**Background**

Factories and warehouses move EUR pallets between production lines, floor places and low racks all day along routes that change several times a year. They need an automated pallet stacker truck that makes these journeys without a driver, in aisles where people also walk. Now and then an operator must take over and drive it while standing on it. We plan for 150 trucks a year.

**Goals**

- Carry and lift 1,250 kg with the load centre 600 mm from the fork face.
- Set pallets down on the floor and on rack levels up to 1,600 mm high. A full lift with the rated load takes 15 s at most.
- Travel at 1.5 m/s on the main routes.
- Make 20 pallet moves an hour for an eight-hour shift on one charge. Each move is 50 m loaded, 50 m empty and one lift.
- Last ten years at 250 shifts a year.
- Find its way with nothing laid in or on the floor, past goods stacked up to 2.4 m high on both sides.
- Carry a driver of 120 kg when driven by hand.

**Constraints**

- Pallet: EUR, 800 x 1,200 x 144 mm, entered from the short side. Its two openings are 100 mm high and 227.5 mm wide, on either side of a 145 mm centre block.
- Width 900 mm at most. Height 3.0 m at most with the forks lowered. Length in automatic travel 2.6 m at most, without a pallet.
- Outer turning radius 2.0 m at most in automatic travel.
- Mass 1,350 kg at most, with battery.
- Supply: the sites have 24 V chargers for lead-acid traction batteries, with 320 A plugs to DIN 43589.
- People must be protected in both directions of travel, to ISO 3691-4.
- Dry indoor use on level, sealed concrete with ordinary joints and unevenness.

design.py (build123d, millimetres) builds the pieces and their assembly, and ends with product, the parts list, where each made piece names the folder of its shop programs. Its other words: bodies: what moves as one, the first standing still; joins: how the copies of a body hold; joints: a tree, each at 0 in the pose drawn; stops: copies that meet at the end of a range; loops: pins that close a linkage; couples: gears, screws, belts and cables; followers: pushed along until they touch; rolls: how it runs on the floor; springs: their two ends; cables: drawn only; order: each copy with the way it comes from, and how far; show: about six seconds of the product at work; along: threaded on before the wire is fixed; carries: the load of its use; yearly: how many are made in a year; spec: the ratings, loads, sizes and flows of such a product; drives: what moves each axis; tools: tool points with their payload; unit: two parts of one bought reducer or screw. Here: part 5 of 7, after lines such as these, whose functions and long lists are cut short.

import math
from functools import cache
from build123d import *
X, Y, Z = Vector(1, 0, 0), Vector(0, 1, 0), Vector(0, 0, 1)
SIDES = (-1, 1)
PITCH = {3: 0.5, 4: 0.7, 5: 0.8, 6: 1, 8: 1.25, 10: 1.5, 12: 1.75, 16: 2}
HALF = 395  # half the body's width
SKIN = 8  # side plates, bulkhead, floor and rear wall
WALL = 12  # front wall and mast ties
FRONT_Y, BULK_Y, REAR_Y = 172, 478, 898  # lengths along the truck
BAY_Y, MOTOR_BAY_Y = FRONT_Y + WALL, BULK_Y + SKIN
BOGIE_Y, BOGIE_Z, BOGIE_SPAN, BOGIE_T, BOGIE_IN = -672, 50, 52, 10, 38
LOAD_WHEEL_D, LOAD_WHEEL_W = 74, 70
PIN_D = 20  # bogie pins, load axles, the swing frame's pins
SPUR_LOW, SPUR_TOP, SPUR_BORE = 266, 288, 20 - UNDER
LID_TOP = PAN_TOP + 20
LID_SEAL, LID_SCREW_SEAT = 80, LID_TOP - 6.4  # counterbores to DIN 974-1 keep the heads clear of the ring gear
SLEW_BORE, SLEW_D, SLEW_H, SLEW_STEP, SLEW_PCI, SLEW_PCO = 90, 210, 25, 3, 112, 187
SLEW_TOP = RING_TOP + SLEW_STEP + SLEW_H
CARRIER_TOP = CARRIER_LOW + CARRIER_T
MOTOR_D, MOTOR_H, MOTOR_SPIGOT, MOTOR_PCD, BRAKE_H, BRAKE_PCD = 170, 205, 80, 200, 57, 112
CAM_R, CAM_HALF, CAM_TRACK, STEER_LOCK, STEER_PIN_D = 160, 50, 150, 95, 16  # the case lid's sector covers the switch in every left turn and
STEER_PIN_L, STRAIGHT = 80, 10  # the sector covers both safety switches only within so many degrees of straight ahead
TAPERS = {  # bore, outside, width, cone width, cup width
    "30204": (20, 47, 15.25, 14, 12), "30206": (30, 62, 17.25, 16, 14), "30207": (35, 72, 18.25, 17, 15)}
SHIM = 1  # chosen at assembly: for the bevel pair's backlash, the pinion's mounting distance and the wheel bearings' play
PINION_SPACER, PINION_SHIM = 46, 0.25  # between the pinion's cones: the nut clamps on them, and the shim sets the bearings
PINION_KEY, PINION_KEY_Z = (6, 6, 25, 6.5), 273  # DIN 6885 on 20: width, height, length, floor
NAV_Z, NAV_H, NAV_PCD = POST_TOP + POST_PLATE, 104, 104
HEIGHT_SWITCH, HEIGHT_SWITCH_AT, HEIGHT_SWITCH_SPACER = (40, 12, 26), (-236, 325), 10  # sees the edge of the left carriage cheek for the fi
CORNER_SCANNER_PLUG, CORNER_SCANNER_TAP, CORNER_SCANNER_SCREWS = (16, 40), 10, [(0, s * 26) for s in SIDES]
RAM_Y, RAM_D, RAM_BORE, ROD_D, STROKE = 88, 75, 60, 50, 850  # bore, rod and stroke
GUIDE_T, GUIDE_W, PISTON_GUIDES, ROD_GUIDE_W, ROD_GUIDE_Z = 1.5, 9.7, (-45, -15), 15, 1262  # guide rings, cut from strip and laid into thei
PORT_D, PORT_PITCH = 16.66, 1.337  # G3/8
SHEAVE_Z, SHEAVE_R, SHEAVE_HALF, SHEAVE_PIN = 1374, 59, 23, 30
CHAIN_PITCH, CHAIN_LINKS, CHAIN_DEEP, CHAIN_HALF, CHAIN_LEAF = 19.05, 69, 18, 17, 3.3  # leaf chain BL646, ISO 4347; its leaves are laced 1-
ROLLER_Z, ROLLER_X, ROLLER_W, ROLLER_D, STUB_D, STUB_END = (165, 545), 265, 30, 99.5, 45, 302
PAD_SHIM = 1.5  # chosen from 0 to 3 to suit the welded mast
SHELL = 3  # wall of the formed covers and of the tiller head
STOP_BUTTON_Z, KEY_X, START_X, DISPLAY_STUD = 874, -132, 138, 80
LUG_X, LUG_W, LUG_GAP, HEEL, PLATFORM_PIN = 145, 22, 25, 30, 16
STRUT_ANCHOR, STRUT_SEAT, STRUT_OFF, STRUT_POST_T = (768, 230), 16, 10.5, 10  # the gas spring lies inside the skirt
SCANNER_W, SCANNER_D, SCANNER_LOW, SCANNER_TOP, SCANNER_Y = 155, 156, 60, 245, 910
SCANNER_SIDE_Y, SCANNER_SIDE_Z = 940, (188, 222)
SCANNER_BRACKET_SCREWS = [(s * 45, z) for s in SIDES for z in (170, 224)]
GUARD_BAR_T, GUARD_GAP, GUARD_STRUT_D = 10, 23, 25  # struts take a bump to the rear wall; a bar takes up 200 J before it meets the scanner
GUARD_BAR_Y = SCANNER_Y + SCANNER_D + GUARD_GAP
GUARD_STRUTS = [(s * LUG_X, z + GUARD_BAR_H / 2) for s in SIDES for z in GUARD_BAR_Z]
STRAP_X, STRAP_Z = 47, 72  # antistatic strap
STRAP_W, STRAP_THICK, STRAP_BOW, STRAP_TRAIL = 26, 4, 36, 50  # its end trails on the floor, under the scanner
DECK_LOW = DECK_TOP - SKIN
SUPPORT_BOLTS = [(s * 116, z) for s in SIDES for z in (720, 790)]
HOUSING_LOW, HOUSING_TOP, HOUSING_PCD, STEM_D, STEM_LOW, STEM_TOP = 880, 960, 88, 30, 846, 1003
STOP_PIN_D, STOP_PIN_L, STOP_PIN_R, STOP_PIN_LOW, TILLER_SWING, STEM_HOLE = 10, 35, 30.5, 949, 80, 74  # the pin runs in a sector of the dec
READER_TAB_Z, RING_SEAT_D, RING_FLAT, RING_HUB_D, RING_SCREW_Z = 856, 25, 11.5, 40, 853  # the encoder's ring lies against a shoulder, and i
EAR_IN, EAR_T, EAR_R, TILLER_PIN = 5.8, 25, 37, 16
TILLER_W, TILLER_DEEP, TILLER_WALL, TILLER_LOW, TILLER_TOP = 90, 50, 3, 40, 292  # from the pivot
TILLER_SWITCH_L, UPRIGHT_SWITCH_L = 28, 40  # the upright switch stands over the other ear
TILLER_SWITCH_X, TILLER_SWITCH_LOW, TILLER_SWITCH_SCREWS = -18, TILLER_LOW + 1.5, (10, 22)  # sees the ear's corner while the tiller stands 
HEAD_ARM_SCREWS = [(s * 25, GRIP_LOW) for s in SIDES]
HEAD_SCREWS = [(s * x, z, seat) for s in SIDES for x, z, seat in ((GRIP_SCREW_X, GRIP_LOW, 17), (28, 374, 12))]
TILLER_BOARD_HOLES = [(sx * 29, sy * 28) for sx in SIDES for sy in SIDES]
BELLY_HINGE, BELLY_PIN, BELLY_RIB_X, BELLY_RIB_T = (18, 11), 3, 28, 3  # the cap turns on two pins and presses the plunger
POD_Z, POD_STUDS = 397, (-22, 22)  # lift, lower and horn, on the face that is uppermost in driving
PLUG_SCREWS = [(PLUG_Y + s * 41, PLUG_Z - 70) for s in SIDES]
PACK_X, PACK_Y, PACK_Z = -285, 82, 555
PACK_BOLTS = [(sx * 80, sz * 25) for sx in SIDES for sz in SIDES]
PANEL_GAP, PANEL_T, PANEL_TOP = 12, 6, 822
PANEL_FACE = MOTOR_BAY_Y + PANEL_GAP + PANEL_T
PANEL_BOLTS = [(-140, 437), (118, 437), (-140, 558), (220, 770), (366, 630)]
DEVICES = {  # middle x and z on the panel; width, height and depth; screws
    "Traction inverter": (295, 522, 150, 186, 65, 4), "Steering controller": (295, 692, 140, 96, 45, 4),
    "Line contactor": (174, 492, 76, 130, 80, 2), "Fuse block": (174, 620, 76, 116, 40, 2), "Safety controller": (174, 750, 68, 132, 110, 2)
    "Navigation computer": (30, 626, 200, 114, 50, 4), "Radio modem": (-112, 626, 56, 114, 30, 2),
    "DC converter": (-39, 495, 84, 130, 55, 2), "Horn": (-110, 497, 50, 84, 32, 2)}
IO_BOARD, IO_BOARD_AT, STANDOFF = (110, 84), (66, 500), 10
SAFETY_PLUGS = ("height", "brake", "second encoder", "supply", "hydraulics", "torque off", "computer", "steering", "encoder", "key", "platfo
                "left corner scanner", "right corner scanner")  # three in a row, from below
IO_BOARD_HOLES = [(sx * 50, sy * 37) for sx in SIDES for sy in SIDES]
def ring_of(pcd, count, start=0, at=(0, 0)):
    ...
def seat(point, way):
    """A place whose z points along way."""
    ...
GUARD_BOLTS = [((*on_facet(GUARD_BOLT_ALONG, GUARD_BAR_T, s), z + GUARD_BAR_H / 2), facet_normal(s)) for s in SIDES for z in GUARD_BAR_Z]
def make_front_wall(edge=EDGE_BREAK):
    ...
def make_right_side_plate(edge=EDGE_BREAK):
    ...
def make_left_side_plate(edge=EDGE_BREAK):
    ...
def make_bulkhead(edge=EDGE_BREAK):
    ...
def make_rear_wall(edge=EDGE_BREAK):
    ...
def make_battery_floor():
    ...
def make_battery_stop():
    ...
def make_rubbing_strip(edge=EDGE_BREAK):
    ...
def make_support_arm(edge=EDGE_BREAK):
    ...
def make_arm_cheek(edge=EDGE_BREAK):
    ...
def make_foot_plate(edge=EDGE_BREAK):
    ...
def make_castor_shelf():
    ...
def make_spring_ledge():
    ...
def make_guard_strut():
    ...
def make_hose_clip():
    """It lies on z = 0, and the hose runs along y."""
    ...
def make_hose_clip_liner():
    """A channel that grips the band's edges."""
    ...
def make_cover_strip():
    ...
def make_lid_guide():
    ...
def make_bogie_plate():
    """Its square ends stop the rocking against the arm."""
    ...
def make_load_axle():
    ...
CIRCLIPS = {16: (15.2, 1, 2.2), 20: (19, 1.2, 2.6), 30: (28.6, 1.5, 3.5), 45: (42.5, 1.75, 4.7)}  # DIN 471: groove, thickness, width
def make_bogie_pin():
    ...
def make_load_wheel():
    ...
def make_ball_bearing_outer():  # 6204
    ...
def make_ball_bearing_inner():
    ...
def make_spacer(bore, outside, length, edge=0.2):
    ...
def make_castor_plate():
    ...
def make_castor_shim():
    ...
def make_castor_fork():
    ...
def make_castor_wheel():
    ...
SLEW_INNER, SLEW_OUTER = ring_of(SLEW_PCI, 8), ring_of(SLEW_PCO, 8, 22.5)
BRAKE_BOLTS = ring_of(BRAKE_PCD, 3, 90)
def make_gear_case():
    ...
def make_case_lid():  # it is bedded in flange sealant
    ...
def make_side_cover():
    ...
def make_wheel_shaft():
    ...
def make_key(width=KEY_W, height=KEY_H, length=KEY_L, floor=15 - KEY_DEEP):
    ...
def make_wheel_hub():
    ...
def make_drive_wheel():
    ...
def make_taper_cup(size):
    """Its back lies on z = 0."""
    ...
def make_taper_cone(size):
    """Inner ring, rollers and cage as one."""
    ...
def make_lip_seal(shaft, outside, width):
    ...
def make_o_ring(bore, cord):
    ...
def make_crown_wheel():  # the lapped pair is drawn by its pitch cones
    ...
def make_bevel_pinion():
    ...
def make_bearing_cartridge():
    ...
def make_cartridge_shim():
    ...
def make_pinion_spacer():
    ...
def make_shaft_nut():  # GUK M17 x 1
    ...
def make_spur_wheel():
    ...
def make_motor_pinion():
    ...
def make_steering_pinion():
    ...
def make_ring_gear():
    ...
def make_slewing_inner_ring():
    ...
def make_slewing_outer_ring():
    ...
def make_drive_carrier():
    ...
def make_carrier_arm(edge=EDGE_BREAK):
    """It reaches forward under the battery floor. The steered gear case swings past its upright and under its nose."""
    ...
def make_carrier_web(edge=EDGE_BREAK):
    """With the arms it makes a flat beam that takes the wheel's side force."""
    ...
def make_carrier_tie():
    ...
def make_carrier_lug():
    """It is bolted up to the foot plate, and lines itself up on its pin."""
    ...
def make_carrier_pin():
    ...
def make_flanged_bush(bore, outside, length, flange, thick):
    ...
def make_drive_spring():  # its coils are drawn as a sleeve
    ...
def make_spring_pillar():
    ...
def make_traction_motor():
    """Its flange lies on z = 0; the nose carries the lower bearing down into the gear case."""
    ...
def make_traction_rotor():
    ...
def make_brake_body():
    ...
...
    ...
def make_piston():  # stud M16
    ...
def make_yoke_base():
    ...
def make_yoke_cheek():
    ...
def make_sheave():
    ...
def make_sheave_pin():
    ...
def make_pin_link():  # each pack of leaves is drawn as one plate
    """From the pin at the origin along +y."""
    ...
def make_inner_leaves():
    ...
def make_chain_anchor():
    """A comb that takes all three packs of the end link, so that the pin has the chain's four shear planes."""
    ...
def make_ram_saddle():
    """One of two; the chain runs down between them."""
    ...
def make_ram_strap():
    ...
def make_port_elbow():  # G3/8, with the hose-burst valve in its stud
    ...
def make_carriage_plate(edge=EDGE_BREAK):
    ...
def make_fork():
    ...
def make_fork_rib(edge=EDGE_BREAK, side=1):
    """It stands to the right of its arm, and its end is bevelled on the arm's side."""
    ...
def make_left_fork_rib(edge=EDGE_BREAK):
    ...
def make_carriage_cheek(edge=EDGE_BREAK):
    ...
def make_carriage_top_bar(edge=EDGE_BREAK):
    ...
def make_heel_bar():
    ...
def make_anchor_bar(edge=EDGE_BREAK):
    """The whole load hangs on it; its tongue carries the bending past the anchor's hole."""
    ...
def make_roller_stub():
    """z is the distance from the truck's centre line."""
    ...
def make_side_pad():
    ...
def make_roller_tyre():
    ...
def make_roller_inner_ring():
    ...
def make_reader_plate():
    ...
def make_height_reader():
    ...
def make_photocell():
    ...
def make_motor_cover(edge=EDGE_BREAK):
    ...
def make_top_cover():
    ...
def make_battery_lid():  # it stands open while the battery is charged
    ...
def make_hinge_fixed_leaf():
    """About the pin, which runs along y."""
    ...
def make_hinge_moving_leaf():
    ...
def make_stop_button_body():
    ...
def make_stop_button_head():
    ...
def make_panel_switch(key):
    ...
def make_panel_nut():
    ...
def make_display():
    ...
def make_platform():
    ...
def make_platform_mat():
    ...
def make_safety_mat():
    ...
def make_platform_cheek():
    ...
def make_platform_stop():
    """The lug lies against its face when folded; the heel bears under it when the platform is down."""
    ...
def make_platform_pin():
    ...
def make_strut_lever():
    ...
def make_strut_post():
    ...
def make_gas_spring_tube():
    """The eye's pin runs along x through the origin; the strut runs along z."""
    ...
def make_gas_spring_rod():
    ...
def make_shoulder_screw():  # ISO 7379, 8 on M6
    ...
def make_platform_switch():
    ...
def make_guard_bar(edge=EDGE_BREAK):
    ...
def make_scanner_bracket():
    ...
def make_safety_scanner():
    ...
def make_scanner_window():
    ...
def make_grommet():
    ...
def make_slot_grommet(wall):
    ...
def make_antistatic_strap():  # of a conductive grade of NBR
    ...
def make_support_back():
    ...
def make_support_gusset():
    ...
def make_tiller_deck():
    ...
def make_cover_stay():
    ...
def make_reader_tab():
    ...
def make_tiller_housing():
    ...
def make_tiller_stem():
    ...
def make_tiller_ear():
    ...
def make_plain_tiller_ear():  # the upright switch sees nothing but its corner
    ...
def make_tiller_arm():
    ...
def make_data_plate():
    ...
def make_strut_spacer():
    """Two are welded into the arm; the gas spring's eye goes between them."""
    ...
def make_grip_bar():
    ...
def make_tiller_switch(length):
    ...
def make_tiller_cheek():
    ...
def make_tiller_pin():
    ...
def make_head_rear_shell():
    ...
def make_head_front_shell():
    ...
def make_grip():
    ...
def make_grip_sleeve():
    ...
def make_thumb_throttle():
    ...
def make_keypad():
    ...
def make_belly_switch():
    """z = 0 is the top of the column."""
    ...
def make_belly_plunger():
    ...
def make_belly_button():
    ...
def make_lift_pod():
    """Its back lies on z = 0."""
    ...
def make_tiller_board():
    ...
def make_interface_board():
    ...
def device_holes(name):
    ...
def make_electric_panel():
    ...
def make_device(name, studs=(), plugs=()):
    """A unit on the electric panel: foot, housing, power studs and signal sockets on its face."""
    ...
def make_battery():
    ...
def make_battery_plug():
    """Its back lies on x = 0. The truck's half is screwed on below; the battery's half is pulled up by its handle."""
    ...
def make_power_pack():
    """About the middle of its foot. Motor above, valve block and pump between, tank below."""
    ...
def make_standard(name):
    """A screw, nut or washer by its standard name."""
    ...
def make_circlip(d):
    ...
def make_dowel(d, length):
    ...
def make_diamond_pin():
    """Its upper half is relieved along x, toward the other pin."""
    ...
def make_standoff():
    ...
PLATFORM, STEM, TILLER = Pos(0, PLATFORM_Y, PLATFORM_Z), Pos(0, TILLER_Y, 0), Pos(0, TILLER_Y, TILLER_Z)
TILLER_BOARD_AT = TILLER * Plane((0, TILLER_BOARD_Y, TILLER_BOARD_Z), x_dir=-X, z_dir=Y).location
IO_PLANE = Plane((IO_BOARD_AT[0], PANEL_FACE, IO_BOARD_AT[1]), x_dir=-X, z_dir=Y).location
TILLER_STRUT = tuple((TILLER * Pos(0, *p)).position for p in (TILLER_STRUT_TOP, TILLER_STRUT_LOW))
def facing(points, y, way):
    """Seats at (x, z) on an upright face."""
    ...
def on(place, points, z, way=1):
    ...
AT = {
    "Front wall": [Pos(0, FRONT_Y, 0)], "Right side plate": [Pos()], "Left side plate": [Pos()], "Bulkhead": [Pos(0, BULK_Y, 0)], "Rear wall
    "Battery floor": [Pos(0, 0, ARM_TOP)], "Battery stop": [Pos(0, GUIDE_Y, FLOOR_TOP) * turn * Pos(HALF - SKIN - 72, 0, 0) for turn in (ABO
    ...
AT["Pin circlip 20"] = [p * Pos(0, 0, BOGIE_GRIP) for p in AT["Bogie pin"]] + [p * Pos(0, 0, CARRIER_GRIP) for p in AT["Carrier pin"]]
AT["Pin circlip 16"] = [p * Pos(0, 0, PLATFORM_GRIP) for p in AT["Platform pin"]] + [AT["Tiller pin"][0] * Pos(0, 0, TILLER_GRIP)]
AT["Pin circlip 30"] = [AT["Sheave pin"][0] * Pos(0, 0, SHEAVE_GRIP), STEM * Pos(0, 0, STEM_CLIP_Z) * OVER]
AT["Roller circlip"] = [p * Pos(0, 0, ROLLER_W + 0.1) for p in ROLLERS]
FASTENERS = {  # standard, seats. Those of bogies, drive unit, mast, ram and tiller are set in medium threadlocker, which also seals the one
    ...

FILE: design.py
    "Guard bar bolt": ("ISO7380 M8x20", [seat(*bolt) for bolt in GUARD_BOLTS]),
    "Guard strut screw": ("ISO7380 M10x25", facing(GUARD_STRUTS, GUARD_BAR_Y + GUARD_BAR_T, 1)),
    "Scanner bracket screw": ("ISO7380 M6x10", facing(SCANNER_BRACKET_SCREWS, REAR_Y + 3, 1)),
    "Safety scanner screw": ("ISO7380 M6x12", [seat((s * (SCANNER_W / 2 + 3), SCANNER_SIDE_Y, z), X * s) for s in SIDES for z in SCANNER_SIDE_Z]),
    "Antistatic strap screw": ("ISO7380 M6x12", facing([(STRAP_X, STRAP_Z)], REAR_Y + STRAP_THICK, 1)),
    "Support bolt": ("ISO4762 M8x16", facing(SUPPORT_BOLTS, MOTOR_BAY_Y + SKIN, 1)),
    "Housing screw": ("ISO4762 M6x16", on(STEM, ring_of(HOUSING_PCD, 4, 45), DECK_LOW - 9, -1)),
    "Encoder set screw": ("ISO4026 M5x8", [STEM * seat((0, RING_FLAT + 8, RING_SCREW_Z), Y)]),
    "Strut bolt": ("ISO4762 M8x100", [seat(TILLER_STRUT[0] + X * TILLER_W / 2, X)]),
    "Strut nut": ("ISO7040 M8", [seat(TILLER_STRUT[0] - X * TILLER_W / 2, -X)]),
    "Tiller switch screw": ("ISO7380 M3x8", [TILLER * p for p in facing([(s * TILLER_SWITCH_X, TILLER_SWITCH_LOW + z) for s in SIDES for z in TILLER_SWITCH_SCREWS], -TILLER_DEEP / 2, -1)]),
    "Head arm screw": ("ISO7380 M5x25", [TILLER * p for s in SIDES for p in facing(HEAD_ARM_SCREWS, s * (TILLER_DEEP / 2 + 4), s)]),
    "Head screw": ("TAPPING 4.2x38", [TILLER * seat((x, y, z), Y) for x, z, y in HEAD_SCREWS]),
    "Tiller board screw": ("TAPPING 2.9x9.5", on(TILLER_BOARD_AT, TILLER_BOARD_HOLES, 1.6)),
    "Lift pod nut": ("ISO4032 M3", on(POD, [(x, 0) for x in POD_STUDS], -SHELL, -1)),
    "Panel bolt": ("ISO4762 M8x25", facing(PANEL_BOLTS, PANEL_FACE, 1)),
    "Device screw": ("ISO4762 M5x12", facing([(x + dx, z + dz) for name, (x, z, *_) in DEVICES.items() for dx, dz in device_holes(name)], PANEL_FACE + 6, 1)),
    "Interface board screw": ("ISO4762 M3x6", on(IO_PLANE, IO_BOARD_HOLES, STANDOFF + 1.6)),
    "Plug screw": ("ISO4762 M6x20", [seat((HALF - SKIN - 13, y, z), -X) for y, z in PLUG_SCREWS]),
    "Power pack bolt": ("ISO4762 M8x16", facing([(PACK_X + x, PACK_Z + z) for x, z in PACK_BOLTS], MOTOR_BAY_Y + 8, 1)),
}
AT.update({name: seats for name, (_, seats) in FASTENERS.items()})
TERMINALS = {  # power studs and signal sockets on each unit's face, from its middle
    "Traction inverter": ([(-45, 36), (-20, 36), (5, 36), (-50, -58), (0, -58), (50, -58)], [(-50, 0), (-20, 0), (15, 0), (45, 0)]), "Steering controller": ([(45, -15), (45, 15)], [(-25, 0), (0, 0), (-50, 0), (22, 0)]),
    "Line contactor": ([(0, 22), (0, -22)], [(-24, 0)]), "Fuse block": ([(-24, 28), (0, -10), (-24, -30), (24, -30), (24, -4), (24, 28), (0, 28)], []),
    "Safety controller": ([], [(20 * (k % 3 - 1), 16 * (k // 3 - 2.5)) for k in range(len(SAFETY_PLUGS))]),
    "Navigation computer": ([], [(x, 25) for x in (-75, -45, -15, 15, 45, 75)]), "Radio modem": ([], [(0, 25), (0, -25)]), "DC converter": ([], [(0, -32), (-22, 32), (22, 32), (22, 0)]), "Horn": ([], [(0, 10)])}


def placed(name, piece=None):
    """Every copy of a piece, each in its place."""
    piece = piece or (make_standard(FASTENERS[name][0]) if name in FASTENERS else make_device(name, *TERMINALS[name]))
    return [place * piece for place in AT[name]]


if __name__ == "__main__":
    assembly = Compound(children=[
        *placed("Front wall", make_front_wall()),  # Front wall
        *placed("Right side plate", make_right_side_plate()),  # Right side plate
        *placed("Left side plate", make_left_side_plate()),  # Left side plate
        *placed("Bulkhead", make_bulkhead()),  # Bulkhead
        *placed("Rear wall", make_rear_wall()),  # Rear wall
        *placed("Battery floor", make_battery_floor()),  # Battery floor
        *placed("Battery stop", make_battery_stop()),  # Battery stop
        *placed("Rubbing strip", make_rubbing_strip()),  # Rubbing strip
        *placed("Support arm", make_support_arm()),  # Support arm
        *placed("Arm cheek", make_arm_cheek()),  # Arm cheek
        *placed("Foot plate", make_foot_plate()),  # Foot plate
        *placed("Castor shelf", make_castor_shelf()),  # Castor shelf
        *placed("Spring ledge", make_spring_ledge()),  # Spring ledge
        *placed("Carrier lug", make_carrier_lug()),  # Carrier lug
        *placed("Cover strip", make_cover_strip()),  # Cover strip
        *placed("Lid guide", make_lid_guide()),  # Lid guide
        *placed("Platform cheek", make_platform_cheek()),  # Platform cheek
        *placed("Platform stop", make_platform_stop()),  # Platform stop
        *placed("Strut post", make_strut_post()),  # Strut post
        *placed("Guard strut", make_guard_strut()),  # Guard strut
        *placed("Guard bar", make_guard_bar()),  # Guard bar
        *placed("Scanner bracket", make_scanner_bracket()),  # Scanner bracket
        *placed("Safety scanner", make_safety_scanner()),  # Safety scanner
        *placed("Safety scanner window", make_scanner_window()),  # Safety scanner window
        *placed("Antistatic strap", make_antistatic_strap()),  # Antistatic strap
        *placed("Grommet", make_grommet()),  # Grommet
        *placed("Front wall grommet", make_slot_grommet(WALL)),  # Front wall grommet
        *placed("Bulkhead grommet", make_slot_grommet(SKIN)),  # Bulkhead grommet
        *placed("Hose clip", make_hose_clip()),  # Hose clip
        *placed("Hose clip liner", make_hose_clip_liner()),  # Hose clip liner
        *placed("Bogie plate", make_bogie_plate()),  # Bogie plate
        *placed("Bogie bush", make_flanged_bush(PIN_D, 23, 11.5, 30, 1.5)),  # Bogie bush
        *placed("Bogie pin", make_bogie_pin()),  # Bogie pin
        *placed("Load axle", make_load_axle()),  # Load axle
        *placed("Load wheel", make_load_wheel()),  # Load wheel

        *placed("Load bearing outer ring", make_ball_bearing_outer()),  # Load bearing outer ring
        *placed("Load bearing inner ring", make_ball_bearing_inner()),  # Load bearing inner ring
        *placed("Load wheel spacer", make_spacer(PIN_D + 0.1, 28, BOGIE_IN - LOAD_WHEEL_W / 2)),  # Load wheel spacer
        *placed("Castor plate", make_castor_plate()),  # Castor plate
        *placed("Castor shim", make_castor_shim()),  # Castor shim
        *placed("Castor fork", make_castor_fork()),  # Castor fork
        *placed("Castor wheel", make_castor_wheel()),  # Castor wheel
        *placed("Gear case", make_gear_case()),  # Gear case
        *placed("Case lid", make_case_lid()),  # Case lid
        *placed("Lid dowel", make_dowel(6, 20)),  # Lid dowel
        *placed("Lid diamond pin", make_diamond_pin()),  # Lid diamond pin
        *placed("Side cover", make_side_cover()),  # Side cover
        *placed("Side cover O-ring", make_o_ring(141, 3)),  # Side cover O-ring
        *placed("Oil plug", make_oil_plug()),  # Oil plug
        *placed("Case breather", make_breather(12, 12, 17, 10)),  # Case breather
        *placed("Wheel shaft", make_wheel_shaft()),  # Wheel shaft
        *placed("Wheel shaft key", make_key()),  # Wheel shaft key
        *placed("Wheel hub", make_wheel_hub()),  # Wheel hub
        *placed("Drive wheel", make_drive_wheel()),  # Drive wheel
        *placed("Wheel shaft seal", make_lip_seal(35, 52, 7)),  # Wheel shaft seal
        *placed("Wheel bearing cup", make_taper_cup("30207")),  # Wheel bearing cup
        *placed("Wheel bearing cone", make_taper_cone("30207")),  # Wheel bearing cone
        *placed("Cover bearing cup", make_taper_cup("30206")),  # Cover bearing cup
        *placed("Cover bearing cone", make_taper_cone("30206")),  # Cover bearing cone
        *placed("Mesh shim", make_spacer(35.1, 45, SHIM)),  # Mesh shim
        *placed("Play shim", make_spacer(30.1, 42, SHIM)),  # Play shim
        *placed("Crown wheel", make_crown_wheel()),  # Crown wheel
        *placed("Bevel pinion", make_bevel_pinion()),  # Bevel pinion
        *placed("Bearing cartridge", make_bearing_cartridge()),  # Bearing cartridge
        *placed("Cartridge shim", make_cartridge_shim()),  # Cartridge shim
        *placed("Pinion spacer", make_pinion_spacer()),  # Pinion spacer
        *placed("Pinion shim", make_spacer(20.1, 28, PINION_SHIM, 0.05)),  # Pinion shim
        *placed("Spur wheel", make_spur_wheel()),  # Spur wheel
        *placed("Spur wheel key", make_key(*PINION_KEY)),  # Spur wheel key
        *placed("Spur wheel nut", make_shaft_nut()),  # Spur wheel nut
        *placed("Pinion bearing cup", make_taper_cup("30204")),  # Pinion bearing cup
        *placed("Pinion bearing cone", make_taper_cone("30204")),  # Pinion bearing cone
        *placed("Lid seal", make_lip_seal(60, LID_SEAL, 8)),  # Lid seal
        *placed("Ring gear", make_ring_gear()),  # Ring gear
        *placed("Slewing inner ring", make_slewing_inner_ring()),  # Slewing inner ring
        *placed("Slewing outer ring", make_slewing_outer_ring()),  # Slewing outer ring
        *placed("Drive carrier", make_drive_carrier()),  # Drive carrier
        *placed("Steering stop pin", make_dowel(STEER_PIN_D + 0.015, STEER_PIN_L)),  # Steering stop pin
        *placed("Carrier arm", make_carrier_arm()),  # Carrier arm
        *placed("Carrier web", make_carrier_web()),  # Carrier web
        *placed("Carrier tie", make_carrier_tie()),  # Carrier tie
        *placed("Carrier bush", make_flanged_bush(PIN_D, 23, 21.5, 30, 1.5)),  # Carrier bush
        *placed("Carrier pin", make_carrier_pin()),  # Carrier pin
        *placed("Drive spring", make_drive_spring()),  # Drive spring
        *placed("Spring pillar", make_spring_pillar()),  # Spring pillar
        *placed("Traction motor", make_traction_motor()),  # Traction motor
        *placed("Traction rotor", make_traction_rotor()),  # Traction rotor
        *placed("Motor pinion", make_motor_pinion()),  # Motor pinion
        *placed("Brake body", make_brake_body()),  # Brake body
        *placed("Brake disc", make_brake_disc()),  # Brake disc
        *placed("Motor encoder ring", make_encoder_ring(20)),  # Motor encoder ring
        *placed("Motor encoder reader", make_encoder_reader()),  # Motor encoder reader
        *placed("Steering motor", make_steering_motor()),  # Steering motor
        *placed("Steering shaft", make_steering_shaft()),  # Steering shaft
        *placed("Steering pinion", make_steering_pinion()),  # Steering pinion
        *placed("Steering centre switch", make_centre_switch()),  # Steering centre switch
        *placed("Steering safety switch", make_centre_switch()),  # Steering safety switch
        *placed("Upright", make_upright()),  # Upright
        *placed("Lower tie", make_lower_tie()),  # Lower tie
        *placed("Middle tie", make_middle_tie()),  # Middle tie
        *placed("Guard tab", make_guard_tab()),  # Guard tab
        *placed("Top lug", make_top_lug()),  # Top lug
        *placed("Top plate", make_top_plate()),  # Top plate
        *placed("Encoder arm", make_encoder_arm()),  # Encoder arm
        *placed("Bridge tube", make_bridge_tube()),  # Bridge tube
        *placed("Post base", make_post_base()),  # Post base
        *placed("Post foot", make_post_foot()),  # Post foot
        *placed("Post", make_post()),  # Post
        *placed("Post gusset", make_post_gusset()),  # Post gusset
        *placed("Scanner flange", make_scanner_flange()),  # Scanner flange
        *placed("Navigation scanner", make_navigation_scanner()),  # Navigation scanner
        *placed("Navigation scanner head", make_navigation_head()),  # Navigation scanner head
        *placed("Cable tie", make_cable_tie()),  # Cable tie
        *placed("Antenna", make_antenna()),  # Antenna
        *placed("Mast guard", make_mast_guard()),  # Mast guard
        *placed("Name sheet", make_name_sheet()),  # Name sheet
        *placed("Lamp bracket", make_lamp_bracket()),  # Lamp bracket
        *placed("Amber lamp", make_amber_lamp()),  # Amber lamp
        *placed("Height encoder rod", make_encoder_rod()),  # Height encoder rod
        *placed("Height switch", make_height_switch()),  # Height switch
        *placed("Height switch spacer", make_spacer(4.3, 8, HEIGHT_SWITCH_SPACER)),  # Height switch spacer
        *placed("Scanner shelf", make_scanner_shelf()),  # Scanner shelf
        *placed("Corner safety scanner", make_corner_scanner()),  # Corner safety scanner
        *placed("Corner safety scanner window", make_corner_scanner_window()),  # Corner safety scanner window
        *placed("Ram foot", make_ram_foot()),  # Ram foot
        *placed("Ram tube", make_ram_tube()),  # Ram tube
        *placed("Bleed plug", make_bleed_plug()),  # Bleed plug
        *placed("Ram neck", make_ram_neck()),  # Ram neck
        *placed("Anchor lug", make_anchor_lug()),  # Anchor lug
        *placed("Ram breather", make_breather(5, 4, 8, 6)),  # Ram breather
        *placed("Ram gland", make_ram_gland()),  # Ram gland
        *placed("Piston seal", make_piston_seal()),  # Piston seal
        *placed("Piston guide ring", make_spacer(RAM_BORE - 2 * GUIDE_T, RAM_BORE - 0.06, GUIDE_W)),  # Piston guide ring
        *placed("Rod guide ring", make_spacer(ROD_D + 0.06, ROD_D + 2 * GUIDE_T, ROD_GUIDE_W)),  # Rod guide ring
        *placed("Rod wiper", make_lip_seal(ROD_D, 58, 5)),  # Rod wiper
        *placed("Piston rod", make_piston_rod()),  # Piston rod
        *placed("Piston", make_piston()),  # Piston
        *placed("Stop tube", make_stop_tube()),  # Stop tube
        *placed("Port elbow", make_port_elbow()),  # Port elbow
        *placed("Yoke base", make_yoke_base()),  # Yoke base
        *placed("Yoke cheek", make_yoke_cheek()),  # Yoke cheek
        *placed("Sheave", make_sheave()),  # Sheave
        *placed("Sheave bush", make_spacer(SHEAVE_PIN + 0.04, 34, 40)),  # Sheave bush
        *placed("Sheave pin", make_sheave_pin()),  # Sheave pin
        *placed("Chain end link", make_pin_link()),  # Chain end link
        *placed("Chain pin link", make_pin_link()),  # Chain pin link
        *placed("Chain inner leaves", make_inner_leaves()),  # Chain inner leaves
        *placed("Chain anchor", make_chain_anchor()),  # Chain anchor
        *placed("Anchor pin", make_spacer(2.4, 4, 24)),  # Anchor pin
        *placed("Ram saddle", make_ram_saddle()),  # Ram saddle
        *placed("Ram strap", make_ram_strap()),  # Ram strap
        *placed("Carriage plate", make_carriage_plate()),  # Carriage plate
        *placed("Fork", make_fork()),  # Fork
        *placed("Fork rib", make_fork_rib()),  # Fork rib
        *placed("Left fork rib", make_left_fork_rib()),  # Left fork rib
        *placed("Carriage cheek", make_carriage_cheek()),  # Carriage cheek
        *placed("Carriage top bar", make_carriage_top_bar()),  # Carriage top bar
        *placed("Heel bar", make_heel_bar()),  # Heel bar
        *placed("Anchor bar", make_anchor_bar()),  # Anchor bar
        *placed("Roller stub", make_roller_stub()),  # Roller stub
        *placed("Side pad shim", make_spacer(20.2, 28, PAD_SHIM)),  # Side pad shim
        *placed("Side pad", make_side_pad()),  # Side pad
        *placed("Mast roller", make_roller_tyre()),  # Mast roller
        *placed("Mast roller inner ring", make_roller_inner_ring()),  # Mast roller inner ring
        *placed("Reader plate", make_reader_plate()),  # Reader plate
        *placed("Height encoder reader", make_height_reader()),  # Height encoder reader
        *placed("Pallet photocell", make_photocell()),  # Pallet photocell
        *placed("Motor cover", make_motor_cover()),  # Motor cover
        *placed("Top cover", make_top_cover()),  # Top cover
        *placed("Battery lid", make_battery_lid()),  # Battery lid
        *placed("Lid hinge fixed leaf", make_hinge_fixed_leaf()),  # Lid hinge fixed leaf
        *placed("Lid hinge moving leaf", make_hinge_moving_leaf()),  # Lid hinge moving leaf
        *placed("Emergency stop body", make_stop_button_body()),  # Emergency stop body
        *placed("Emergency stop head", make_stop_button_head()),  # Emergency stop head
        *placed("Key switch", make_panel_switch(key=True)),  # Key switch
        *placed("Start button", make_panel_switch(key=False)),  # Start button
        *placed("Panel nut", make_panel_nut()),  # Panel nut
        *placed("Display", make_display()),  # Display
        *placed("Platform", make_platform()),  # Platform
        *placed("Platform mat", make_platform_mat()),  # Platform mat
        *placed("Safety mat", make_safety_mat()),  # Safety mat
        *placed("Platform bush", make_spacer(PLATFORM_PIN + 0.04, 18, 20)),  # Platform bush
        *placed("Platform pin", make_platform_pin()),  # Platform pin
        *placed("Strut lever", make_strut_lever()),  # Strut lever
        *placed("Platform switch", make_platform_switch()),  # Platform switch
        *placed("Gas spring tube", make_gas_spring_tube()),  # Gas spring tube
        *placed("Gas spring rod", make_gas_spring_rod()),  # Gas spring rod
        *placed("Strut eye spacer", make_spacer(8.2, 14, 5)),  # Strut eye spacer
        *placed("Shoulder screw", make_shoulder_screw()),  # Shoulder screw
        *placed("Support back", make_support_back()),  # Support back
        *placed("Support gusset", make_support_gusset()),  # Support gusset
        *placed("Tiller deck", make_tiller_deck()),  # Tiller deck
        *placed("Cover stay", make_cover_stay()),  # Cover stay
        *placed("Reader tab", make_reader_tab()),  # Reader tab
        *placed("Tiller housing", make_tiller_housing()),  # Tiller housing
        *placed("Stem bush", make_flanged_bush(STEM_D, 34, 26, 42, 2)),  # Stem bush
        *placed("Tiller stem", make_tiller_stem()),  # Tiller stem
        *placed("Stem stop pin", make_dowel(STOP_PIN_D + 0.015, STOP_PIN_L)),  # Stem stop pin
        *placed("Tiller encoder ring", make_tiller_encoder_ring()),  # Tiller encoder ring
        *placed("Tiller encoder reader", make_encoder_reader()),  # Tiller encoder reader
        *placed("Tiller ear", make_tiller_ear()),  # Tiller ear
        *placed("Plain tiller ear", make_plain_tiller_ear()),  # Plain tiller ear
        *placed("Tiller bush", make_flanged_bush(TILLER_PIN, 18, 17, 24, 1)),  # Tiller bush
        *placed("Strut dowel", make_dowel(8, 60)),  # Strut dowel
        *placed("Tiller arm", make_tiller_arm()),  # Tiller arm
        *placed("Grip bar", make_grip_bar()),  # Grip bar
        *placed("Tiller switch", make_tiller_switch(TILLER_SWITCH_L)),  # Tiller switch
        *placed("Upright switch", make_tiller_switch(UPRIGHT_SWITCH_L)),  # Upright switch
        *placed("Data plate", make_data_plate()),  # Data plate
        *placed("Tiller cheek", make_tiller_cheek()),  # Tiller cheek
        *placed("Tiller pin", make_tiller_pin()),  # Tiller pin
        *placed("Strut spacer", make_strut_spacer()),  # Strut spacer
        *placed("Head rear shell", make_head_rear_shell()),  # Head rear shell
        *placed("Head front shell", make_head_front_shell()),  # Head front shell
        *placed("Grip", make_grip()),  # Grip
        *placed("Grip sleeve", make_grip_sleeve()),  # Grip sleeve
        *placed("Thumb throttle", make_thumb_throttle()),  # Thumb throttle
        *placed("Keypad", make_keypad()),  # Keypad
        *placed("Belly switch", make_belly_switch()),  # Belly switch
        *placed("Belly switch plunger", make_belly_plunger()),  # Belly switch plunger
        *placed("Belly button", make_belly_button()),  # Belly button
        *placed("Belly pin", make_dowel(BELLY_PIN, 16)),  # Belly pin
        *placed("Lift pod", make_lift_pod()),  # Lift pod
        *placed("Tiller board", make_tiller_board()),  # Tiller board
        *placed("Electric panel", make_electric_panel()),  # Electric panel
        *placed("Panel spacer", make_spacer(8.4, 16, PANEL_GAP)),  # Panel spacer
        *placed("Traction inverter"),  # Traction inverter
        *placed("Steering controller"),  # Steering controller
        *placed("Line contactor"),  # Line contactor
        *placed("Fuse block"),  # Fuse block
        *placed("Safety controller"),  # Safety controller
        *placed("Navigation computer"),  # Navigation computer
        *placed("Radio modem"),  # Radio modem
        *placed("DC converter"),  # DC converter
        *placed("Horn"),  # Horn
        *placed("Board standoff", make_standoff()),  # Board standoff
        *placed("Interface board", make_interface_board()),  # Interface board
        *placed("Battery", make_battery()),  # Battery
        *placed("Battery plug", make_battery_plug()),  # Battery plug
        *placed("Hydraulic power pack", make_power_pack()),  # Hydraulic power pack
        *placed("Pin circlip 20", make_circlip(PIN_D)),  # Pin circlip 20
        *placed("Pin circlip 16", make_circlip(PLATFORM_PIN)),  # Pin circlip 16
        *placed("Pin circlip 30", make_circlip(SHEAVE_PIN)),  # Pin circlip 30
        *placed("Roller circlip", make_circlip(STUB_D)),  # Roller circlip
        *placed("Load axle screw"),  # Load axle screw
        *placed("Castor bolt"),  # Castor bolt
        *placed("Castor nut"),  # Castor nut
        *placed("Cartridge screw"),  # Cartridge screw
        *placed("Side cover screw"),  # Side cover screw
        *placed("Case lid screw"),  # Case lid screw
        *placed("Hub washer"),  # Hub washer
        *placed("Hub nut"),  # Hub nut
        *placed("Wheel bolt"),  # Wheel bolt
        *placed("Ring gear screw"),  # Ring gear screw
        *placed("Slewing screw"),  # Slewing screw
        *placed("Motor screw"),  # Motor screw
        *placed("Motor pinion washer"),  # Motor pinion washer
        *placed("Motor pinion nut"),  # Motor pinion nut
        *placed("Brake screw"),  # Brake screw
        *placed("Reader screw"),  # Reader screw
        *placed("Gearhead screw"),  # Gearhead screw
        *placed("Steering pinion washer"),  # Steering pinion washer
        *placed("Steering pinion screw"),  # Steering pinion screw
        *placed("Switch lock nut"),  # Switch lock nut
        *placed("Pillar stud"),  # Pillar stud
        *placed("Pillar lock nut"),  # Pillar lock nut
        *placed("Pillar washer"),  # Pillar washer
        *placed("Pillar nut"),  # Pillar nut
        *placed("Hose clip screw"),  # Hose clip screw
        *placed("Carrier lug bolt"),  # Carrier lug bolt
        *placed("Carrier bolt"),  # Carrier bolt
        *placed("Mast washer"),  # Mast washer
        *placed("Mast bolt"),  # Mast bolt
        *placed("Lift stop screw"),  # Lift stop screw
        *placed("Bridge bolt"),  # Bridge bolt
        *placed("Post bolt"),  # Post bolt
        *placed("Post jack screw"),  # Post jack screw
        *placed("Post jack nut"),  # Post jack nut
        *placed("Navigation scanner screw"),  # Navigation scanner screw
        *placed("Antenna screw"),  # Antenna screw
        *placed("Guard washer"),  # Guard washer
        *placed("Guard screw"),  # Guard screw
        *placed("Lamp screw"),  # Lamp screw
        *placed("Encoder rod screw"),  # Encoder rod screw
        *placed("Height switch screw"),  # Height switch screw
        *placed("Corner scanner screw"),  # Corner scanner screw
        *placed("Yoke screw"),  # Yoke screw
        *placed("Strap bolt"),  # Strap bolt
        *placed("Anchor nut"),  # Anchor nut
        *placed("Anchor lock nut"),  # Anchor lock nut
        *placed("Height reader screw"),  # Height reader screw
        *placed("Photocell screw"),  # Photocell screw
        *placed("Lid guide screw"),  # Lid guide screw
        *placed("Motor cover screw"),  # Motor cover screw
        *placed("Top cover washer"),  # Top cover washer
        *placed("Top cover screw"),  # Top cover screw
        *placed("Display nut"),  # Display nut
        *placed("Hinge screw"),  # Hinge screw
        *placed("Battery lid screw"),  # Battery lid screw
        *placed("Battery lid nut"),  # Battery lid nut
        *placed("Lever screw"),  # Lever screw
        *placed("Guard bar bolt"),  # Guard bar bolt
        *placed("Guard strut screw"),  # Guard strut screw
        *placed("Scanner bracket screw"),  # Scanner bracket screw
        *placed("Safety scanner screw"),  # Safety scanner screw
        *placed("Antistatic strap screw"),  # Antistatic strap screw
        *placed("Support bolt"),  # Support bolt
        *placed("Housing screw"),  # Housing screw
        *placed("Encoder set screw"),  # Encoder set screw
        *placed("Strut bolt"),  # Strut bolt
        *placed("Strut nut"),  # Strut nut
        *placed("Tiller switch screw"),  # Tiller switch screw
        *placed("Head arm screw"),  # Head arm screw
        *placed("Head screw"),  # Head screw
        *placed("Tiller board screw"),  # Tiller board screw
        *placed("Lift pod nut"),  # Lift pod nut
        *placed("Panel bolt"),  # Panel bolt
        *placed("Device screw"),  # Device screw
        *placed("Interface board screw"),  # Interface board screw
        *placed("Plug screw"),  # Plug screw
        *placed("Power pack bolt"),  # Power pack bolt
    ])


# ======================================================================== The product
def every(*names):
    """Copies by name; a piece's name stands for all its copies."""
    return [copy for name in names for copy in ([f"{name}-{k + 1}" for k in range(len(AT[name]))] if name in AT else [name])]


def some(name, *numbers):
    return [f"{name}-{k}" for k in numbers]


def made(material, finish, *names, **more):
    return {name: {"folder": name.lower().replace(" ", "_"), "material": material, "finish": finish, **more} for name in names}


def bought(sold_as, material, finish, grams=None, **more):
    return {"bought": sold_as, "material": material, "finish": finish, **({"grams": grams} if grams else {}), **more}


def thread(d, start, way, length, pitch=None, male=False):
    return {"male": male, "d": d, "pitch": pitch or PITCH[d], "from": list(start), "to": list(Vector(start) + way * length)}


GREY, ORANGE, RED, BLACK = "#3d4244 paint", "#ea5a2e paint", "#c9402a plastic", "#2b2d2f plastic"
S355, ZINC = "structural steel S355", "zinc steel"
CHASSIS = ["Front wall", "Right side plate", "Left side plate", "Bulkhead", "Rear wall", "Battery floor", "Battery stop", "Rubbing strip", "Support arm", "Arm cheek", "Foot plate", "Castor shelf",
           "Spring ledge", "Cover strip", "Platform cheek", "Platform stop", "Strut post", "Guard strut"]
MAST = ["Upright", "Lower tie", "Middle tie", "Guard tab", "Top lug", "Lamp bracket", "Ram saddle", "Scanner shelf"]
BRIDGE = ["Top plate", "Encoder arm", "Bridge tube", "Post base", "Post foot", "Post", "Post gusset", "Scanner flange"]
CARRIAGE = ["Carriage plate", "Fork", "Fork rib", "Left fork rib", "Carriage cheek", "Carriage top bar", "Heel bar", "Anchor bar", "Roller stub", "Reader plate"]
SUPPORT = ["Support back", "Support gusset", "Tiller deck", "Cover stay", "Reader tab"]
SMALL_WELDMENTS = ["Carrier arm", "Carrier web", "Carrier tie", "Ram foot", "Ram tube", "Ram neck", "Anchor lug", "Yoke base", "Yoke cheek", "Tiller stem", "Tiller ear", "Plain tiller ear", "Tiller arm", "Tiller cheek", "Grip bar", "Strut spacer"]
WELDED = CHASSIS + MAST + BRIDGE + CARRIAGE + SUPPORT + SMALL_WELDMENTS
CASTOR = "heavy swivel castor, 125 x 50 polyurethane, top plate 135 x 110, holes 105 x 80, 500 kg"
TRACTION = "induction traction motor 24 V 2.2 kW, 7.8 N m at 2700 rpm, 24 N m peak"
BRAKE_UNIT = "spring-applied brake 16 N m, 24 V, bore 20, 128 x 57"
STEER_UNIT = "steering servomotor 24 V 300 W with encoder and planetary gearbox 50:1, 48 N m at 55 rpm at its output"
BEVEL_SET = "spiral bevel reducer set 7:41, module 3.2, case-hardened and lapped"
SLEWING = "four-point ball slewing bearing 90 x 210 x 28, lip seals, static 120 kN"
NAVIGATION = "laser navigation scanner 24 V 10 W, head on a brushless motor, 6 rev/s"
SAFETY = "safety laser scanner 24 V 17 W, 180 degrees, eight switched pairs of protective and warning fields"
CORNER_SAFETY = "compact safety laser scanner 80 x 80 x 95, 24 V 6 W, 270 degrees, PL d, protective range 3 m, sixteen switched pairs of protective and warning fields, two tested outputs"
ROLLER = "mast roller bearing 45 x 99.5 x 30, sealed, 54 kN"
GAS_SPRING = "gas spring with eyes 8/18, stroke 60, length 205, 750 N, damped both ways"
STOP_BUTTON = "emergency stop button 22 mm, 74 mm head, twist release, 2 NC"
STOP_HINGE = "stop hinge 60 x 60, opens 100 degrees"
BELLY_SWITCH = "plunger switch, spring return, 4 mm travel, trips at 1.5, 1 NO + 1 NC"
HEIGHT_ENCODER = "absolute linear height encoder 24 V, rod 12 x 2100"
LEAF_CHAIN = f"leaf chain BL646, 19.05 pitch, {CHAIN_LINKS} links, 127 kN, with anchor pins"
HOSE_CLIP = "long-legged hose P-clip for 16 mm, rubber-lined steel band 12 x 0.8, M5 hole 16 from the hose's axis"
MOTOR_ENCODER = "magnetic encoder ring 51, bore 20, and two independent readers of two channels"
TILLER_ENCODER = "magnetic encoder ring and reader 51, absolute, hub with bore 25 and set screw thread M5"
BEARING_STEEL = "bearing steel 100Cr6"

pieces = {
    **made(S355, GREY, *WELDED, "Drive carrier", "Guard bar", "Strut lever"),
    **made("mild steel S235", GREY, "Scanner bracket", "Ram strap"),
    **made(S355, ZINC, "Bogie plate", "Case lid", "Tiller housing", "Spring pillar", "Lid guide", "Carrier lug"), **made("steel DC01", ZINC, "Castor shim", "Cartridge shim"),
    **made("alloy steel 42CrMo4", ZINC, "Bogie pin", "Carrier pin", "Platform pin", "Tiller pin", "Chain anchor"),
    **made("alloy steel 42CrMo4", "ground steel", "Wheel shaft", "Sheave pin", "Load axle"),
    **made("steel C45", "blackened steel", "Wheel hub", "Bearing cartridge", "Side cover", "Sheave", "Ring gear", "Pinion spacer"),
    **made("case-hardening steel 16MnCr5", "ground steel", "Spur wheel", "Motor pinion", "Steering pinion"),
    **made("cast iron", "#5b6266 paint", "Gear case"), **made("ductile iron", "blackened steel", "Ram gland", "Piston"), **made("ductile iron", "#4a5052 paint", "Platform"),
    **made("hardened shaft steel", "chrome", "Piston rod"), **made("spring steel", "blackened steel", "Drive spring"),
    **made("steel DC01", ORANGE, "Motor cover"), **made("ABS", "#3a3f42 plastic", "Top cover"), **made("ABS", RED, "Battery lid"),
    **made("PC", "clear", "Mast guard"), **made("PET", "white plastic", "Name sheet"), **made("acetal (POM)", BLACK, "Side pad"),
    **made("rubber NBR", "black rubber", "Platform mat", "Antistatic strap"), **made("aluminium 5052-H32", "aluminium", "Electric panel"),
    **made("PC-ABS", "#33373a plastic", "Head rear shell", "Head front shell"), **made("PC-ABS", "#d8283c plastic", "Belly button"), **made("mild steel S235", "#2b2d2f paint", "Grip"),
    **made(S355, "blackened steel", "Stop tube"), **made("aluminium 5052-H32", "aluminium", "Data plate"),
    **made("FR4", "green", "Tiller board", "Interface board"),
    **{name: {"bought": standard} for name, (standard, _) in FASTENERS.items()},
    **{name: {"bought": FASTENERS[name][0], "finish": ZINC} for name in ("Strap bolt", "Lid guide screw", "Guard screw", "Post jack screw")},
    **{name: bought(FASTENERS[name][0], "mild steel S235", ZINC, grams) for name, grams in (("Steering pinion washer", 14), ("Guard washer", 2.8), ("Top cover washer", 2.8), ("Mast washer", 2.8))},
    "Safety scanner": bought(SAFETY, "aluminium A380", "#f2d21e paint", 3900, threads=[thread(6, (s * SCANNER_W / 2, SCANNER_SIDE_Y - SCANNER_Y, z), X * -s, 12) for s in SIDES for z in SCANNER_SIDE_Z]),
    "Safety scanner window": bought(SAFETY, "PC", "#15181a plastic", 600),
    "Corner safety scanner": bought(CORNER_SAFETY, "aluminium A380", "#2f3436 paint", 680, threads=[thread(5, (x, y, 0), -Z, CORNER_SCANNER_TAP) for x, y in CORNER_SCANNER_SCREWS]),
    "Corner safety scanner window": bought(CORNER_SAFETY, "PC", "#15181a plastic", 120),
    "Grommet": bought("rubber cable grommet for a hole of 25 in a wall of 8", "rubber", "black rubber", 5),
    "Front wall grommet": bought("rubber grommet strip for a wall of 12, 190 long", "rubber", "black rubber", 7), "Bulkhead grommet": bought("rubber grommet strip for a wall of 8, 190 long", "rubber", "black rubber", 6),
    "Hose clip": bought(HOSE_CLIP, "mild steel S235", ZINC, 6.8), "Hose clip liner": bought(HOSE_CLIP, "rubber", "black rubber", 1.7),
    "Bogie bush": bought("flanged wrapped bush 20 x 23 x 11.5, PTFE lined", "mild steel S235", "bronze", 10),
    "Carrier bush": bought("flanged wrapped bush 20 x 23 x 21.5, PTFE lined", "mild steel S235", "bronze", 19),
    "Stem bush": bought("flanged wrapped bush 30 x 34 x 26, PTFE lined", "mild steel S235", "bronze", 45),
    "Tiller bush": bought("flanged wrapped bush 16 x 18 x 17, PTFE lined", "mild steel S235", "bronze", 8),
    "Platform bush": bought("wrapped bush 16 x 18 x 20, PTFE lined", "mild steel S235", "bronze", 8),
    "Sheave bush": bought("wrapped bush 30 x 34 x 40, PTFE lined", "mild steel S235", "bronze", 60),
    "Load wheel": bought("pallet truck roller 74 x 70, polyurethane on steel, seats 47, 800 kg", "polyurethane", "#5a4636 plastic", 900),
    "Load bearing outer ring": {"bought": "BEARING 6204"}, "Load bearing inner ring": {"bought": "BEARING 6204"},
    "Side pad shim": bought("pack of shim rings DIN 988 20 x 28, 1.5 thick", "spring steel", "steel", 3.5),
    "Mesh shim": bought("shim ring DIN 988 35 x 45 x 1", "spring steel", "steel", 5), "Play shim": bought("shim ring DIN 988 30 x 42 x 1", "spring steel", "steel", 5),
    "Pinion shim": bought("shim ring DIN 988 20 x 28 x 0.25", "spring steel", "steel", 0.6),
    "Spur wheel nut": bought("self-locking shaft nut GUK M17 x 1, 28 x 8.7", "steel C45", ZINC, 22, threads=[thread(17, (0, 0, 0), Z, 8.7, 1)]),
    "Steering stop pin": bought("hardened dowel pin ISO 8734 16 m6 x 80", BEARING_STEEL, "ground steel", 126), "Belly pin": {"bought": "ISO2338 3x16"},
    "Anchor pin": bought("spring pin ISO 8752 4 x 24", "spring steel", "blackened spring steel", 1.5),
    "Case breather": bought("breather plug M12 x 1.5 with sintered filter and sealing ring", "brass C360", "brass", 20, threads=[thread(12, (0, 0, 0), -Z, 12, 1.5, True)]),
    "Ram breather": bought("breather plug M5 with sintered filter", "brass C360", "brass", 2, threads=[thread(5, (0, 0, 0), -Z, 4, male=True)]),
    "Piston guide ring": bought("guide strip 9.7 x 1.5, PTFE with bronze, cut to 180", "PTFE", "#6b5a3c plastic", 8, flexible=True), "Rod guide ring": bought("guide strip 15 x 1.5, PTFE with bronze, cut to 159", "PTFE", "#6b5a3c plastic", 11, flexible=True),
    "Lift pod": bought("switch pod 24 V, CAN: proportional Hall rocker for lift and lower, and horn button", "PA6-GF30", "#4a4d52 plastic", 25, threads=[thread(3, (x, 0, 0), -Z, 7, male=True) for x in POD_STUDS]),
    "Load wheel spacer": bought("support ring DIN 988 20 x 28 x 3", "spring steel", "steel", 7),
    "Castor plate": bought(CASTOR, "mild steel S235", ZINC, 1400),
    "Castor fork": bought(CASTOR, "mild steel S235", ZINC, 1300), "Castor wheel": bought(CASTOR, "polyurethane", "#5a4636 plastic", 1800),
    "Drive wheel": bought("drive wheel 230 x 70, polyurethane on iron, five holes on 80, pilot 45, 1100 kg", "polyurethane", "#5a4636 plastic", 7500),
    "Lid dowel": {"bought": "ISO2338 6x20"}, "Lid diamond pin": bought("diamond locating pin 6 x 20, hardened", BEARING_STEEL, "ground steel", 3),
    "Stem stop pin": bought("hardened dowel pin ISO 8734 10 m6 x 35", BEARING_STEEL, "ground steel", 21), "Strut dowel": {"bought": "ISO2338 8x60"},
    "Side cover O-ring": {"bought": "ORING 141x3"},
    "Oil plug": bought("screw plug DIN908 M12x1.5, with sealing ring", "mild steel S235", ZINC, 12, threads=[thread(12, (0, 0, 0), -Z, 12, 1.5, True)]),
    "Wheel shaft key": bought("parallel key DIN 6885 A 8 x 7 x 25", "steel C45", "steel", 10), "Spur wheel key": bought("parallel key DIN 6885 A 6 x 6 x 25", "steel C45", "steel", 7),
    "Wheel shaft seal": bought("rotary shaft seal 35 x 52 x 7, type A, nbr", "rubber", "black rubber", 18), "Lid seal": bought("rotary shaft seal 60 x 80 x 8, type A, nbr", "rubber", "black rubber", 38),
    **{f"{where} bearing {ring}": bought(f"taper roller bearing {size}, {TAPERS[size][0]} x {TAPERS[size][1]} x {TAPERS[size][2]}", BEARING_STEEL, "ground steel", round(grams * share))
       for where, size, grams in (("Wheel", "30207", 330), ("Cover", "30206", 230), ("Pinion", "30204", 125)) for ring, share in (("cup", 0.35), ("cone", 0.65))},
    "Crown wheel": bought(BEVEL_SET, "case-hardening steel 16MnCr5", "ground steel", 1750),
    "Bevel pinion": bought(BEVEL_SET, "case-hardening steel 16MnCr5", "ground steel", 340, threads=[thread(17, (0, 0, SPUR_TOP - 1), Z, 12, 1, True)]),
    "Slewing inner ring": bought(SLEWING, BEARING_STEEL, "ground steel", 2100),
    "Slewing outer ring": bought(SLEWING, BEARING_STEEL, "ground steel", 3200, threads=[thread(8, (x, y, SLEW_TOP), -Z, SLEW_H) for x, y in SLEW_OUTER]),
    "Traction motor": bought(TRACTION, "aluminium A380", "#33383b paint", 15000, threads=[thread(6, (x, y, MOTOR_H), -Z, 16) for x, y in BRAKE_BOLTS]),
    "Traction rotor": bought(TRACTION, "steel C45", "steel", 7500, threads=[thread(12, (0, 0, SPUR_LOW - 1 - CARRIER_TOP), -Z, 10, 1.25, True)]),

    "Brake body": bought(BRAKE_UNIT, "mild steel S235", ZINC, 3200, threads=[thread(4, (t * 38, s * 12, BRAKE_H), -Z, 10) for s in SIDES for t in SIDES]), "Brake disc": bought(BRAKE_UNIT, "steel C45", "blackened steel", 255),
    "Motor encoder ring": bought(MOTOR_ENCODER, "stainless steel 430", "steel", 100), "Motor encoder reader": bought(MOTOR_ENCODER, "zinc", BLACK, 35),
    "Tiller encoder ring": bought(TILLER_ENCODER, "stainless steel 430", "steel", 170, threads=[thread(5, (0, RING_HUB_D / 2, RING_SCREW_Z - READER_TAB_Z), -Y, (RING_HUB_D - RING_SEAT_D) / 2)]),
    "Tiller encoder reader": bought(TILLER_ENCODER, "zinc", BLACK, 35),
    "Steering motor": bought(STEER_UNIT, "aluminium A380", "#25282a paint", 4800),
    "Steering shaft": bought(STEER_UNIT, "steel C45", "steel", 500, threads=[thread(6, (0, 0, LID_TOP - CARRIER_TOP), Z, 16)]),
    **{name: bought(sold_as, "brass C360", "nickel", 35, threads=[thread(12, (0, 0, LID_TOP + 3), Z, CARRIER_TOP + 7 - LID_TOP, 1, True)])
       for name, sold_as in (("Steering centre switch", "inductive proximity switch M12, 24 V"), ("Steering safety switch", "inductive safety switch M12, 24 V, range 4, PL d, two tested outputs"))},
    "Platform switch": bought("inductive safety switch M12 x 45, 24 V, range 4, PL d, two tested outputs", "brass C360", "nickel", 22, threads=[thread(12, (0, 0, 0), -Z, 40, 1, True)]),
    **{name: bought(sold_as, "PBT-GF30", BLACK, grams, threads=[thread(3, (0, 0, z), Y, 8) for z in TILLER_SWITCH_SCREWS])
       for name, sold_as, grams in (("Tiller switch", "flat inductive proximity switch 28 x 16 x 10, 24 V, range 4, NC", 12), ("Upright switch", "flat inductive safety switch 40 x 16 x 10, 24 V, range 3, PL d, two tested outputs", 16))},
    "Height switch": bought("flat inductive safety switch 40 x 26 x 12, 24 V, range 5, PL d, two tested outputs", "PBT-GF30", BLACK, 22),
    "Height switch spacer": bought("spacer sleeve 4.3 x 8 x 10", "aluminium 6061-T6", "aluminium", 1),
    "Safety mat": bought("pressure-sensitive safety mat 440 x 240 x 8, four-wire switch, ISO 13856-1, PL d", "rubber", "black rubber", 1100),
    "Navigation scanner": bought(NAVIGATION, "aluminium A380", "#2f3436 paint", 2400, threads=[thread(6, (x, y, 0), Z, 14) for x, y in ring_of(NAV_PCD, 4, 45)]),
    "Navigation scanner head": bought(NAVIGATION, "PC", "#c03a3a plastic", 120),
    "Cable tie": bought("cable tie 7.6 x 300, nylon", "PA6", "white plastic", 4), "Antenna": bought("radio antenna 2.4 GHz with foot", "ABS", "white plastic", 90),
    "Amber lamp": bought("amber LED flashing lamp 24 V 3 W", "PC", "#f08c1e plastic", 130),
    "Height encoder rod": bought(HEIGHT_ENCODER + ", scale", "stainless steel 304", "#6f6b64 paint", 1100), "Height encoder reader": bought(HEIGHT_ENCODER + ", reading head", "aluminium A380", "#c8402e paint", 260),
    "Pallet photocell": bought("diffuse photocell sensor 24 V", "ABS", "white plastic", 35),
    "Piston seal": bought("hydraulic piston seal 50 x 60 x 7, polyurethane u-cup, 400 bar", "TPU", "blue", 6), "Rod wiper": bought("rod wiper seal 50 x 58 x 5, steel case", "rubber", "black rubber", 9),
    "Bleed plug": bought("taper screw plug DIN 906 M8 x 1", "mild steel S235", ZINC, 2, threads=[thread(8, (0, 0, 0), -Z, 8, 1, True)]),
    "Port elbow": bought("hydraulic elbow fitting G3/8 with hose-burst valve, 250 bar", "mild steel S235", ZINC, 170, threads=[thread(PORT_D, (0, 0, 0), Z, 12, PORT_PITCH, True)]),
    **{f"Chain {part}": bought(LEAF_CHAIN, "alloy steel 42CrMo4", "#55524a paint", grams) for part, grams in (("end link", 80), ("pin link", 80), ("inner leaves", 37))},
    "Mast roller": bought(ROLLER, BEARING_STEEL, "steel", 950), "Mast roller inner ring": bought(ROLLER, BEARING_STEEL, "steel", 480),
    "Lid hinge fixed leaf": bought(STOP_HINGE, "stainless steel 304", "blackened steel", 45), "Lid hinge moving leaf": bought(STOP_HINGE, "stainless steel 304", "blackened steel", 35),
    "Emergency stop body": bought(STOP_BUTTON, "PA6", BLACK, 45, threads=[thread(22, (0, 0, 0), -Z, 14, 1.5, True)]), "Emergency stop head": bought(STOP_BUTTON, "PA6", "#dc2438 plastic", 40),
    "Key switch": bought("panel key switch 22 mm, manual - off - automatic, 4 NO, 10 A", "zinc", "chrome", 90, threads=[thread(22, (0, 0, 0), -Z, 14, 1.5, True)]),
    "Start button": bought("panel push button 22 mm, start and reset, 2 NO", "PA6", "#b8bcbe plastic", 40, threads=[thread(22, (0, 0, 0), -Z, 14, 1.5, True)]),
    "Panel nut": bought("round panel nut M22 x 1.5", "PA6", "grey plastic", 4, threads=[thread(22, (0, 0, 0), Z, 6, 1.5)]),
    "Display": bought("truck display with keys, 24 V, CAN", "PC", "#26352f plastic", 150, threads=[thread(5, (s * DISPLAY_STUD, 0, 0), -Z, 12, male=True) for s in SIDES]),
    "Gas spring tube": bought(GAS_SPRING, "mild steel S235", "black paint", 90), "Gas spring rod": bought(GAS_SPRING, "steel C45", "chrome", 55),
    "Shoulder screw": bought("shoulder screw ISO 7379 8 x 16, M6", "alloy steel 42CrMo4", "blackened steel", 12, threads=[thread(6, (0, 0, -STRUT_SEAT), -Z, 11, male=True)]),
    "Strut eye spacer": bought("spacer sleeve 8.2 x 14 x 5", "aluminium 6061-T6", "aluminium", 1.4),
    "Panel spacer": bought("spacer sleeve 8.4 x 16 x 12", "aluminium 6061-T6", "aluminium", 5),
    "Thumb throttle": bought("Hall thumb throttle 5 V, spring-centred, clamp bore 25", "PA6-GF30", "#4a4d52 plastic", 45), "Keypad": bought("membrane keypad, 12 keys, self-adhesive", "PET", "#dcdfe2 plastic", 8),
    "Grip sleeve": bought("rubber hand grip for tube 25, 96 long, open at both ends", "rubber", "black rubber", 60),
    "Belly switch": bought(BELLY_SWITCH, "PA6-GF30", BLACK, 18), "Belly switch plunger": bought(BELLY_SWITCH, "acetal (POM)", BLACK, 3),
    "Board standoff": bought("hexagon standoff M3 x 10, male and female", "brass C360", "brass", 2, threads=[thread(3, (0, 0, 0), -Z, 5, male=True), thread(3, (0, 0, STANDOFF), -Z, 7)]),
    "Traction inverter": bought("AC traction motor controller 24 V 250 A, CAN, key input with precharge, safe torque off", "aluminium A380", BLACK, 2600), "Steering controller": bought("steering motor controller 24 V 50 A, CAN, key input with precharge", "aluminium A380", BLACK, 900),
    "Line contactor": bought("line contactor 24 V 400 A, coil 15 W, with mirror contact", "PBT-GF30", BLACK, 1300),
    "Fuse block": bought("fuse block: main 300 A, control 15 A behind it, and on a separate bar pump 200 A and steering 40 A", "PBT-GF30", "#a8321e plastic", 420),
    "Safety controller": bought("configurable safety controller 24 V 6 W, PL e, with two encoder inputs and a monitored stop ramp, three scanner ports with field switching, mat input, 24 switch inputs, monitored reset, three two-channel outputs of 2 A and a two-channel relay output of 6 A", "PA6", "#f2d21e plastic", 520),
    "Navigation computer": bought("vehicle navigation computer 24 V 15 W", "aluminium 6063-T6", "#2d4f86 paint", 1200),
    "Radio modem": bought("radio modem 24 V 3 W, external antenna", "aluminium 6063-T6", "aluminium", 250), "DC converter": bought("isolated DC converter 24 V to 24 V 200 W, with enable input", "aluminium 6063-T6", "aluminium", 850),
    "Horn": bought("electronic horn 24 V 5 W", "ABS", BLACK, 120),
    "Battery": bought("lead-acid traction battery 24 V 375 Ah, 12 cells 3 PzS in a steel tray", "mild steel S235", "#50565a paint", 288000),
    "Battery plug": bought("battery connector DIN 43589, 320 A, plug with handle and socket", "PA6", BLACK, 1300),
    "Hydraulic power pack": bought("hydraulic power pack 24 V 3 kW, gear pump 13 l/min at 120 bar, tank 4 l, contactor, relief, check and proportional lowering valve", "aluminium A380", "#33383b paint", 18000),
    **{name: bought(f"shaft circlip DIN 471 {d} x {CIRCLIPS[d][1]}, groove {CIRCLIPS[d][0]} x {CIRCLIPS[d][1] + 0.1:.3g}", "spring steel", "blackened spring steel", grams, flexible=True)
       for name, d, grams in (("Pin circlip 16", 16, 0.7), ("Pin circlip 20", 20, 1.3), ("Pin circlip 30", 30, 3.3), ("Roller circlip", 45, 7.5))},
}
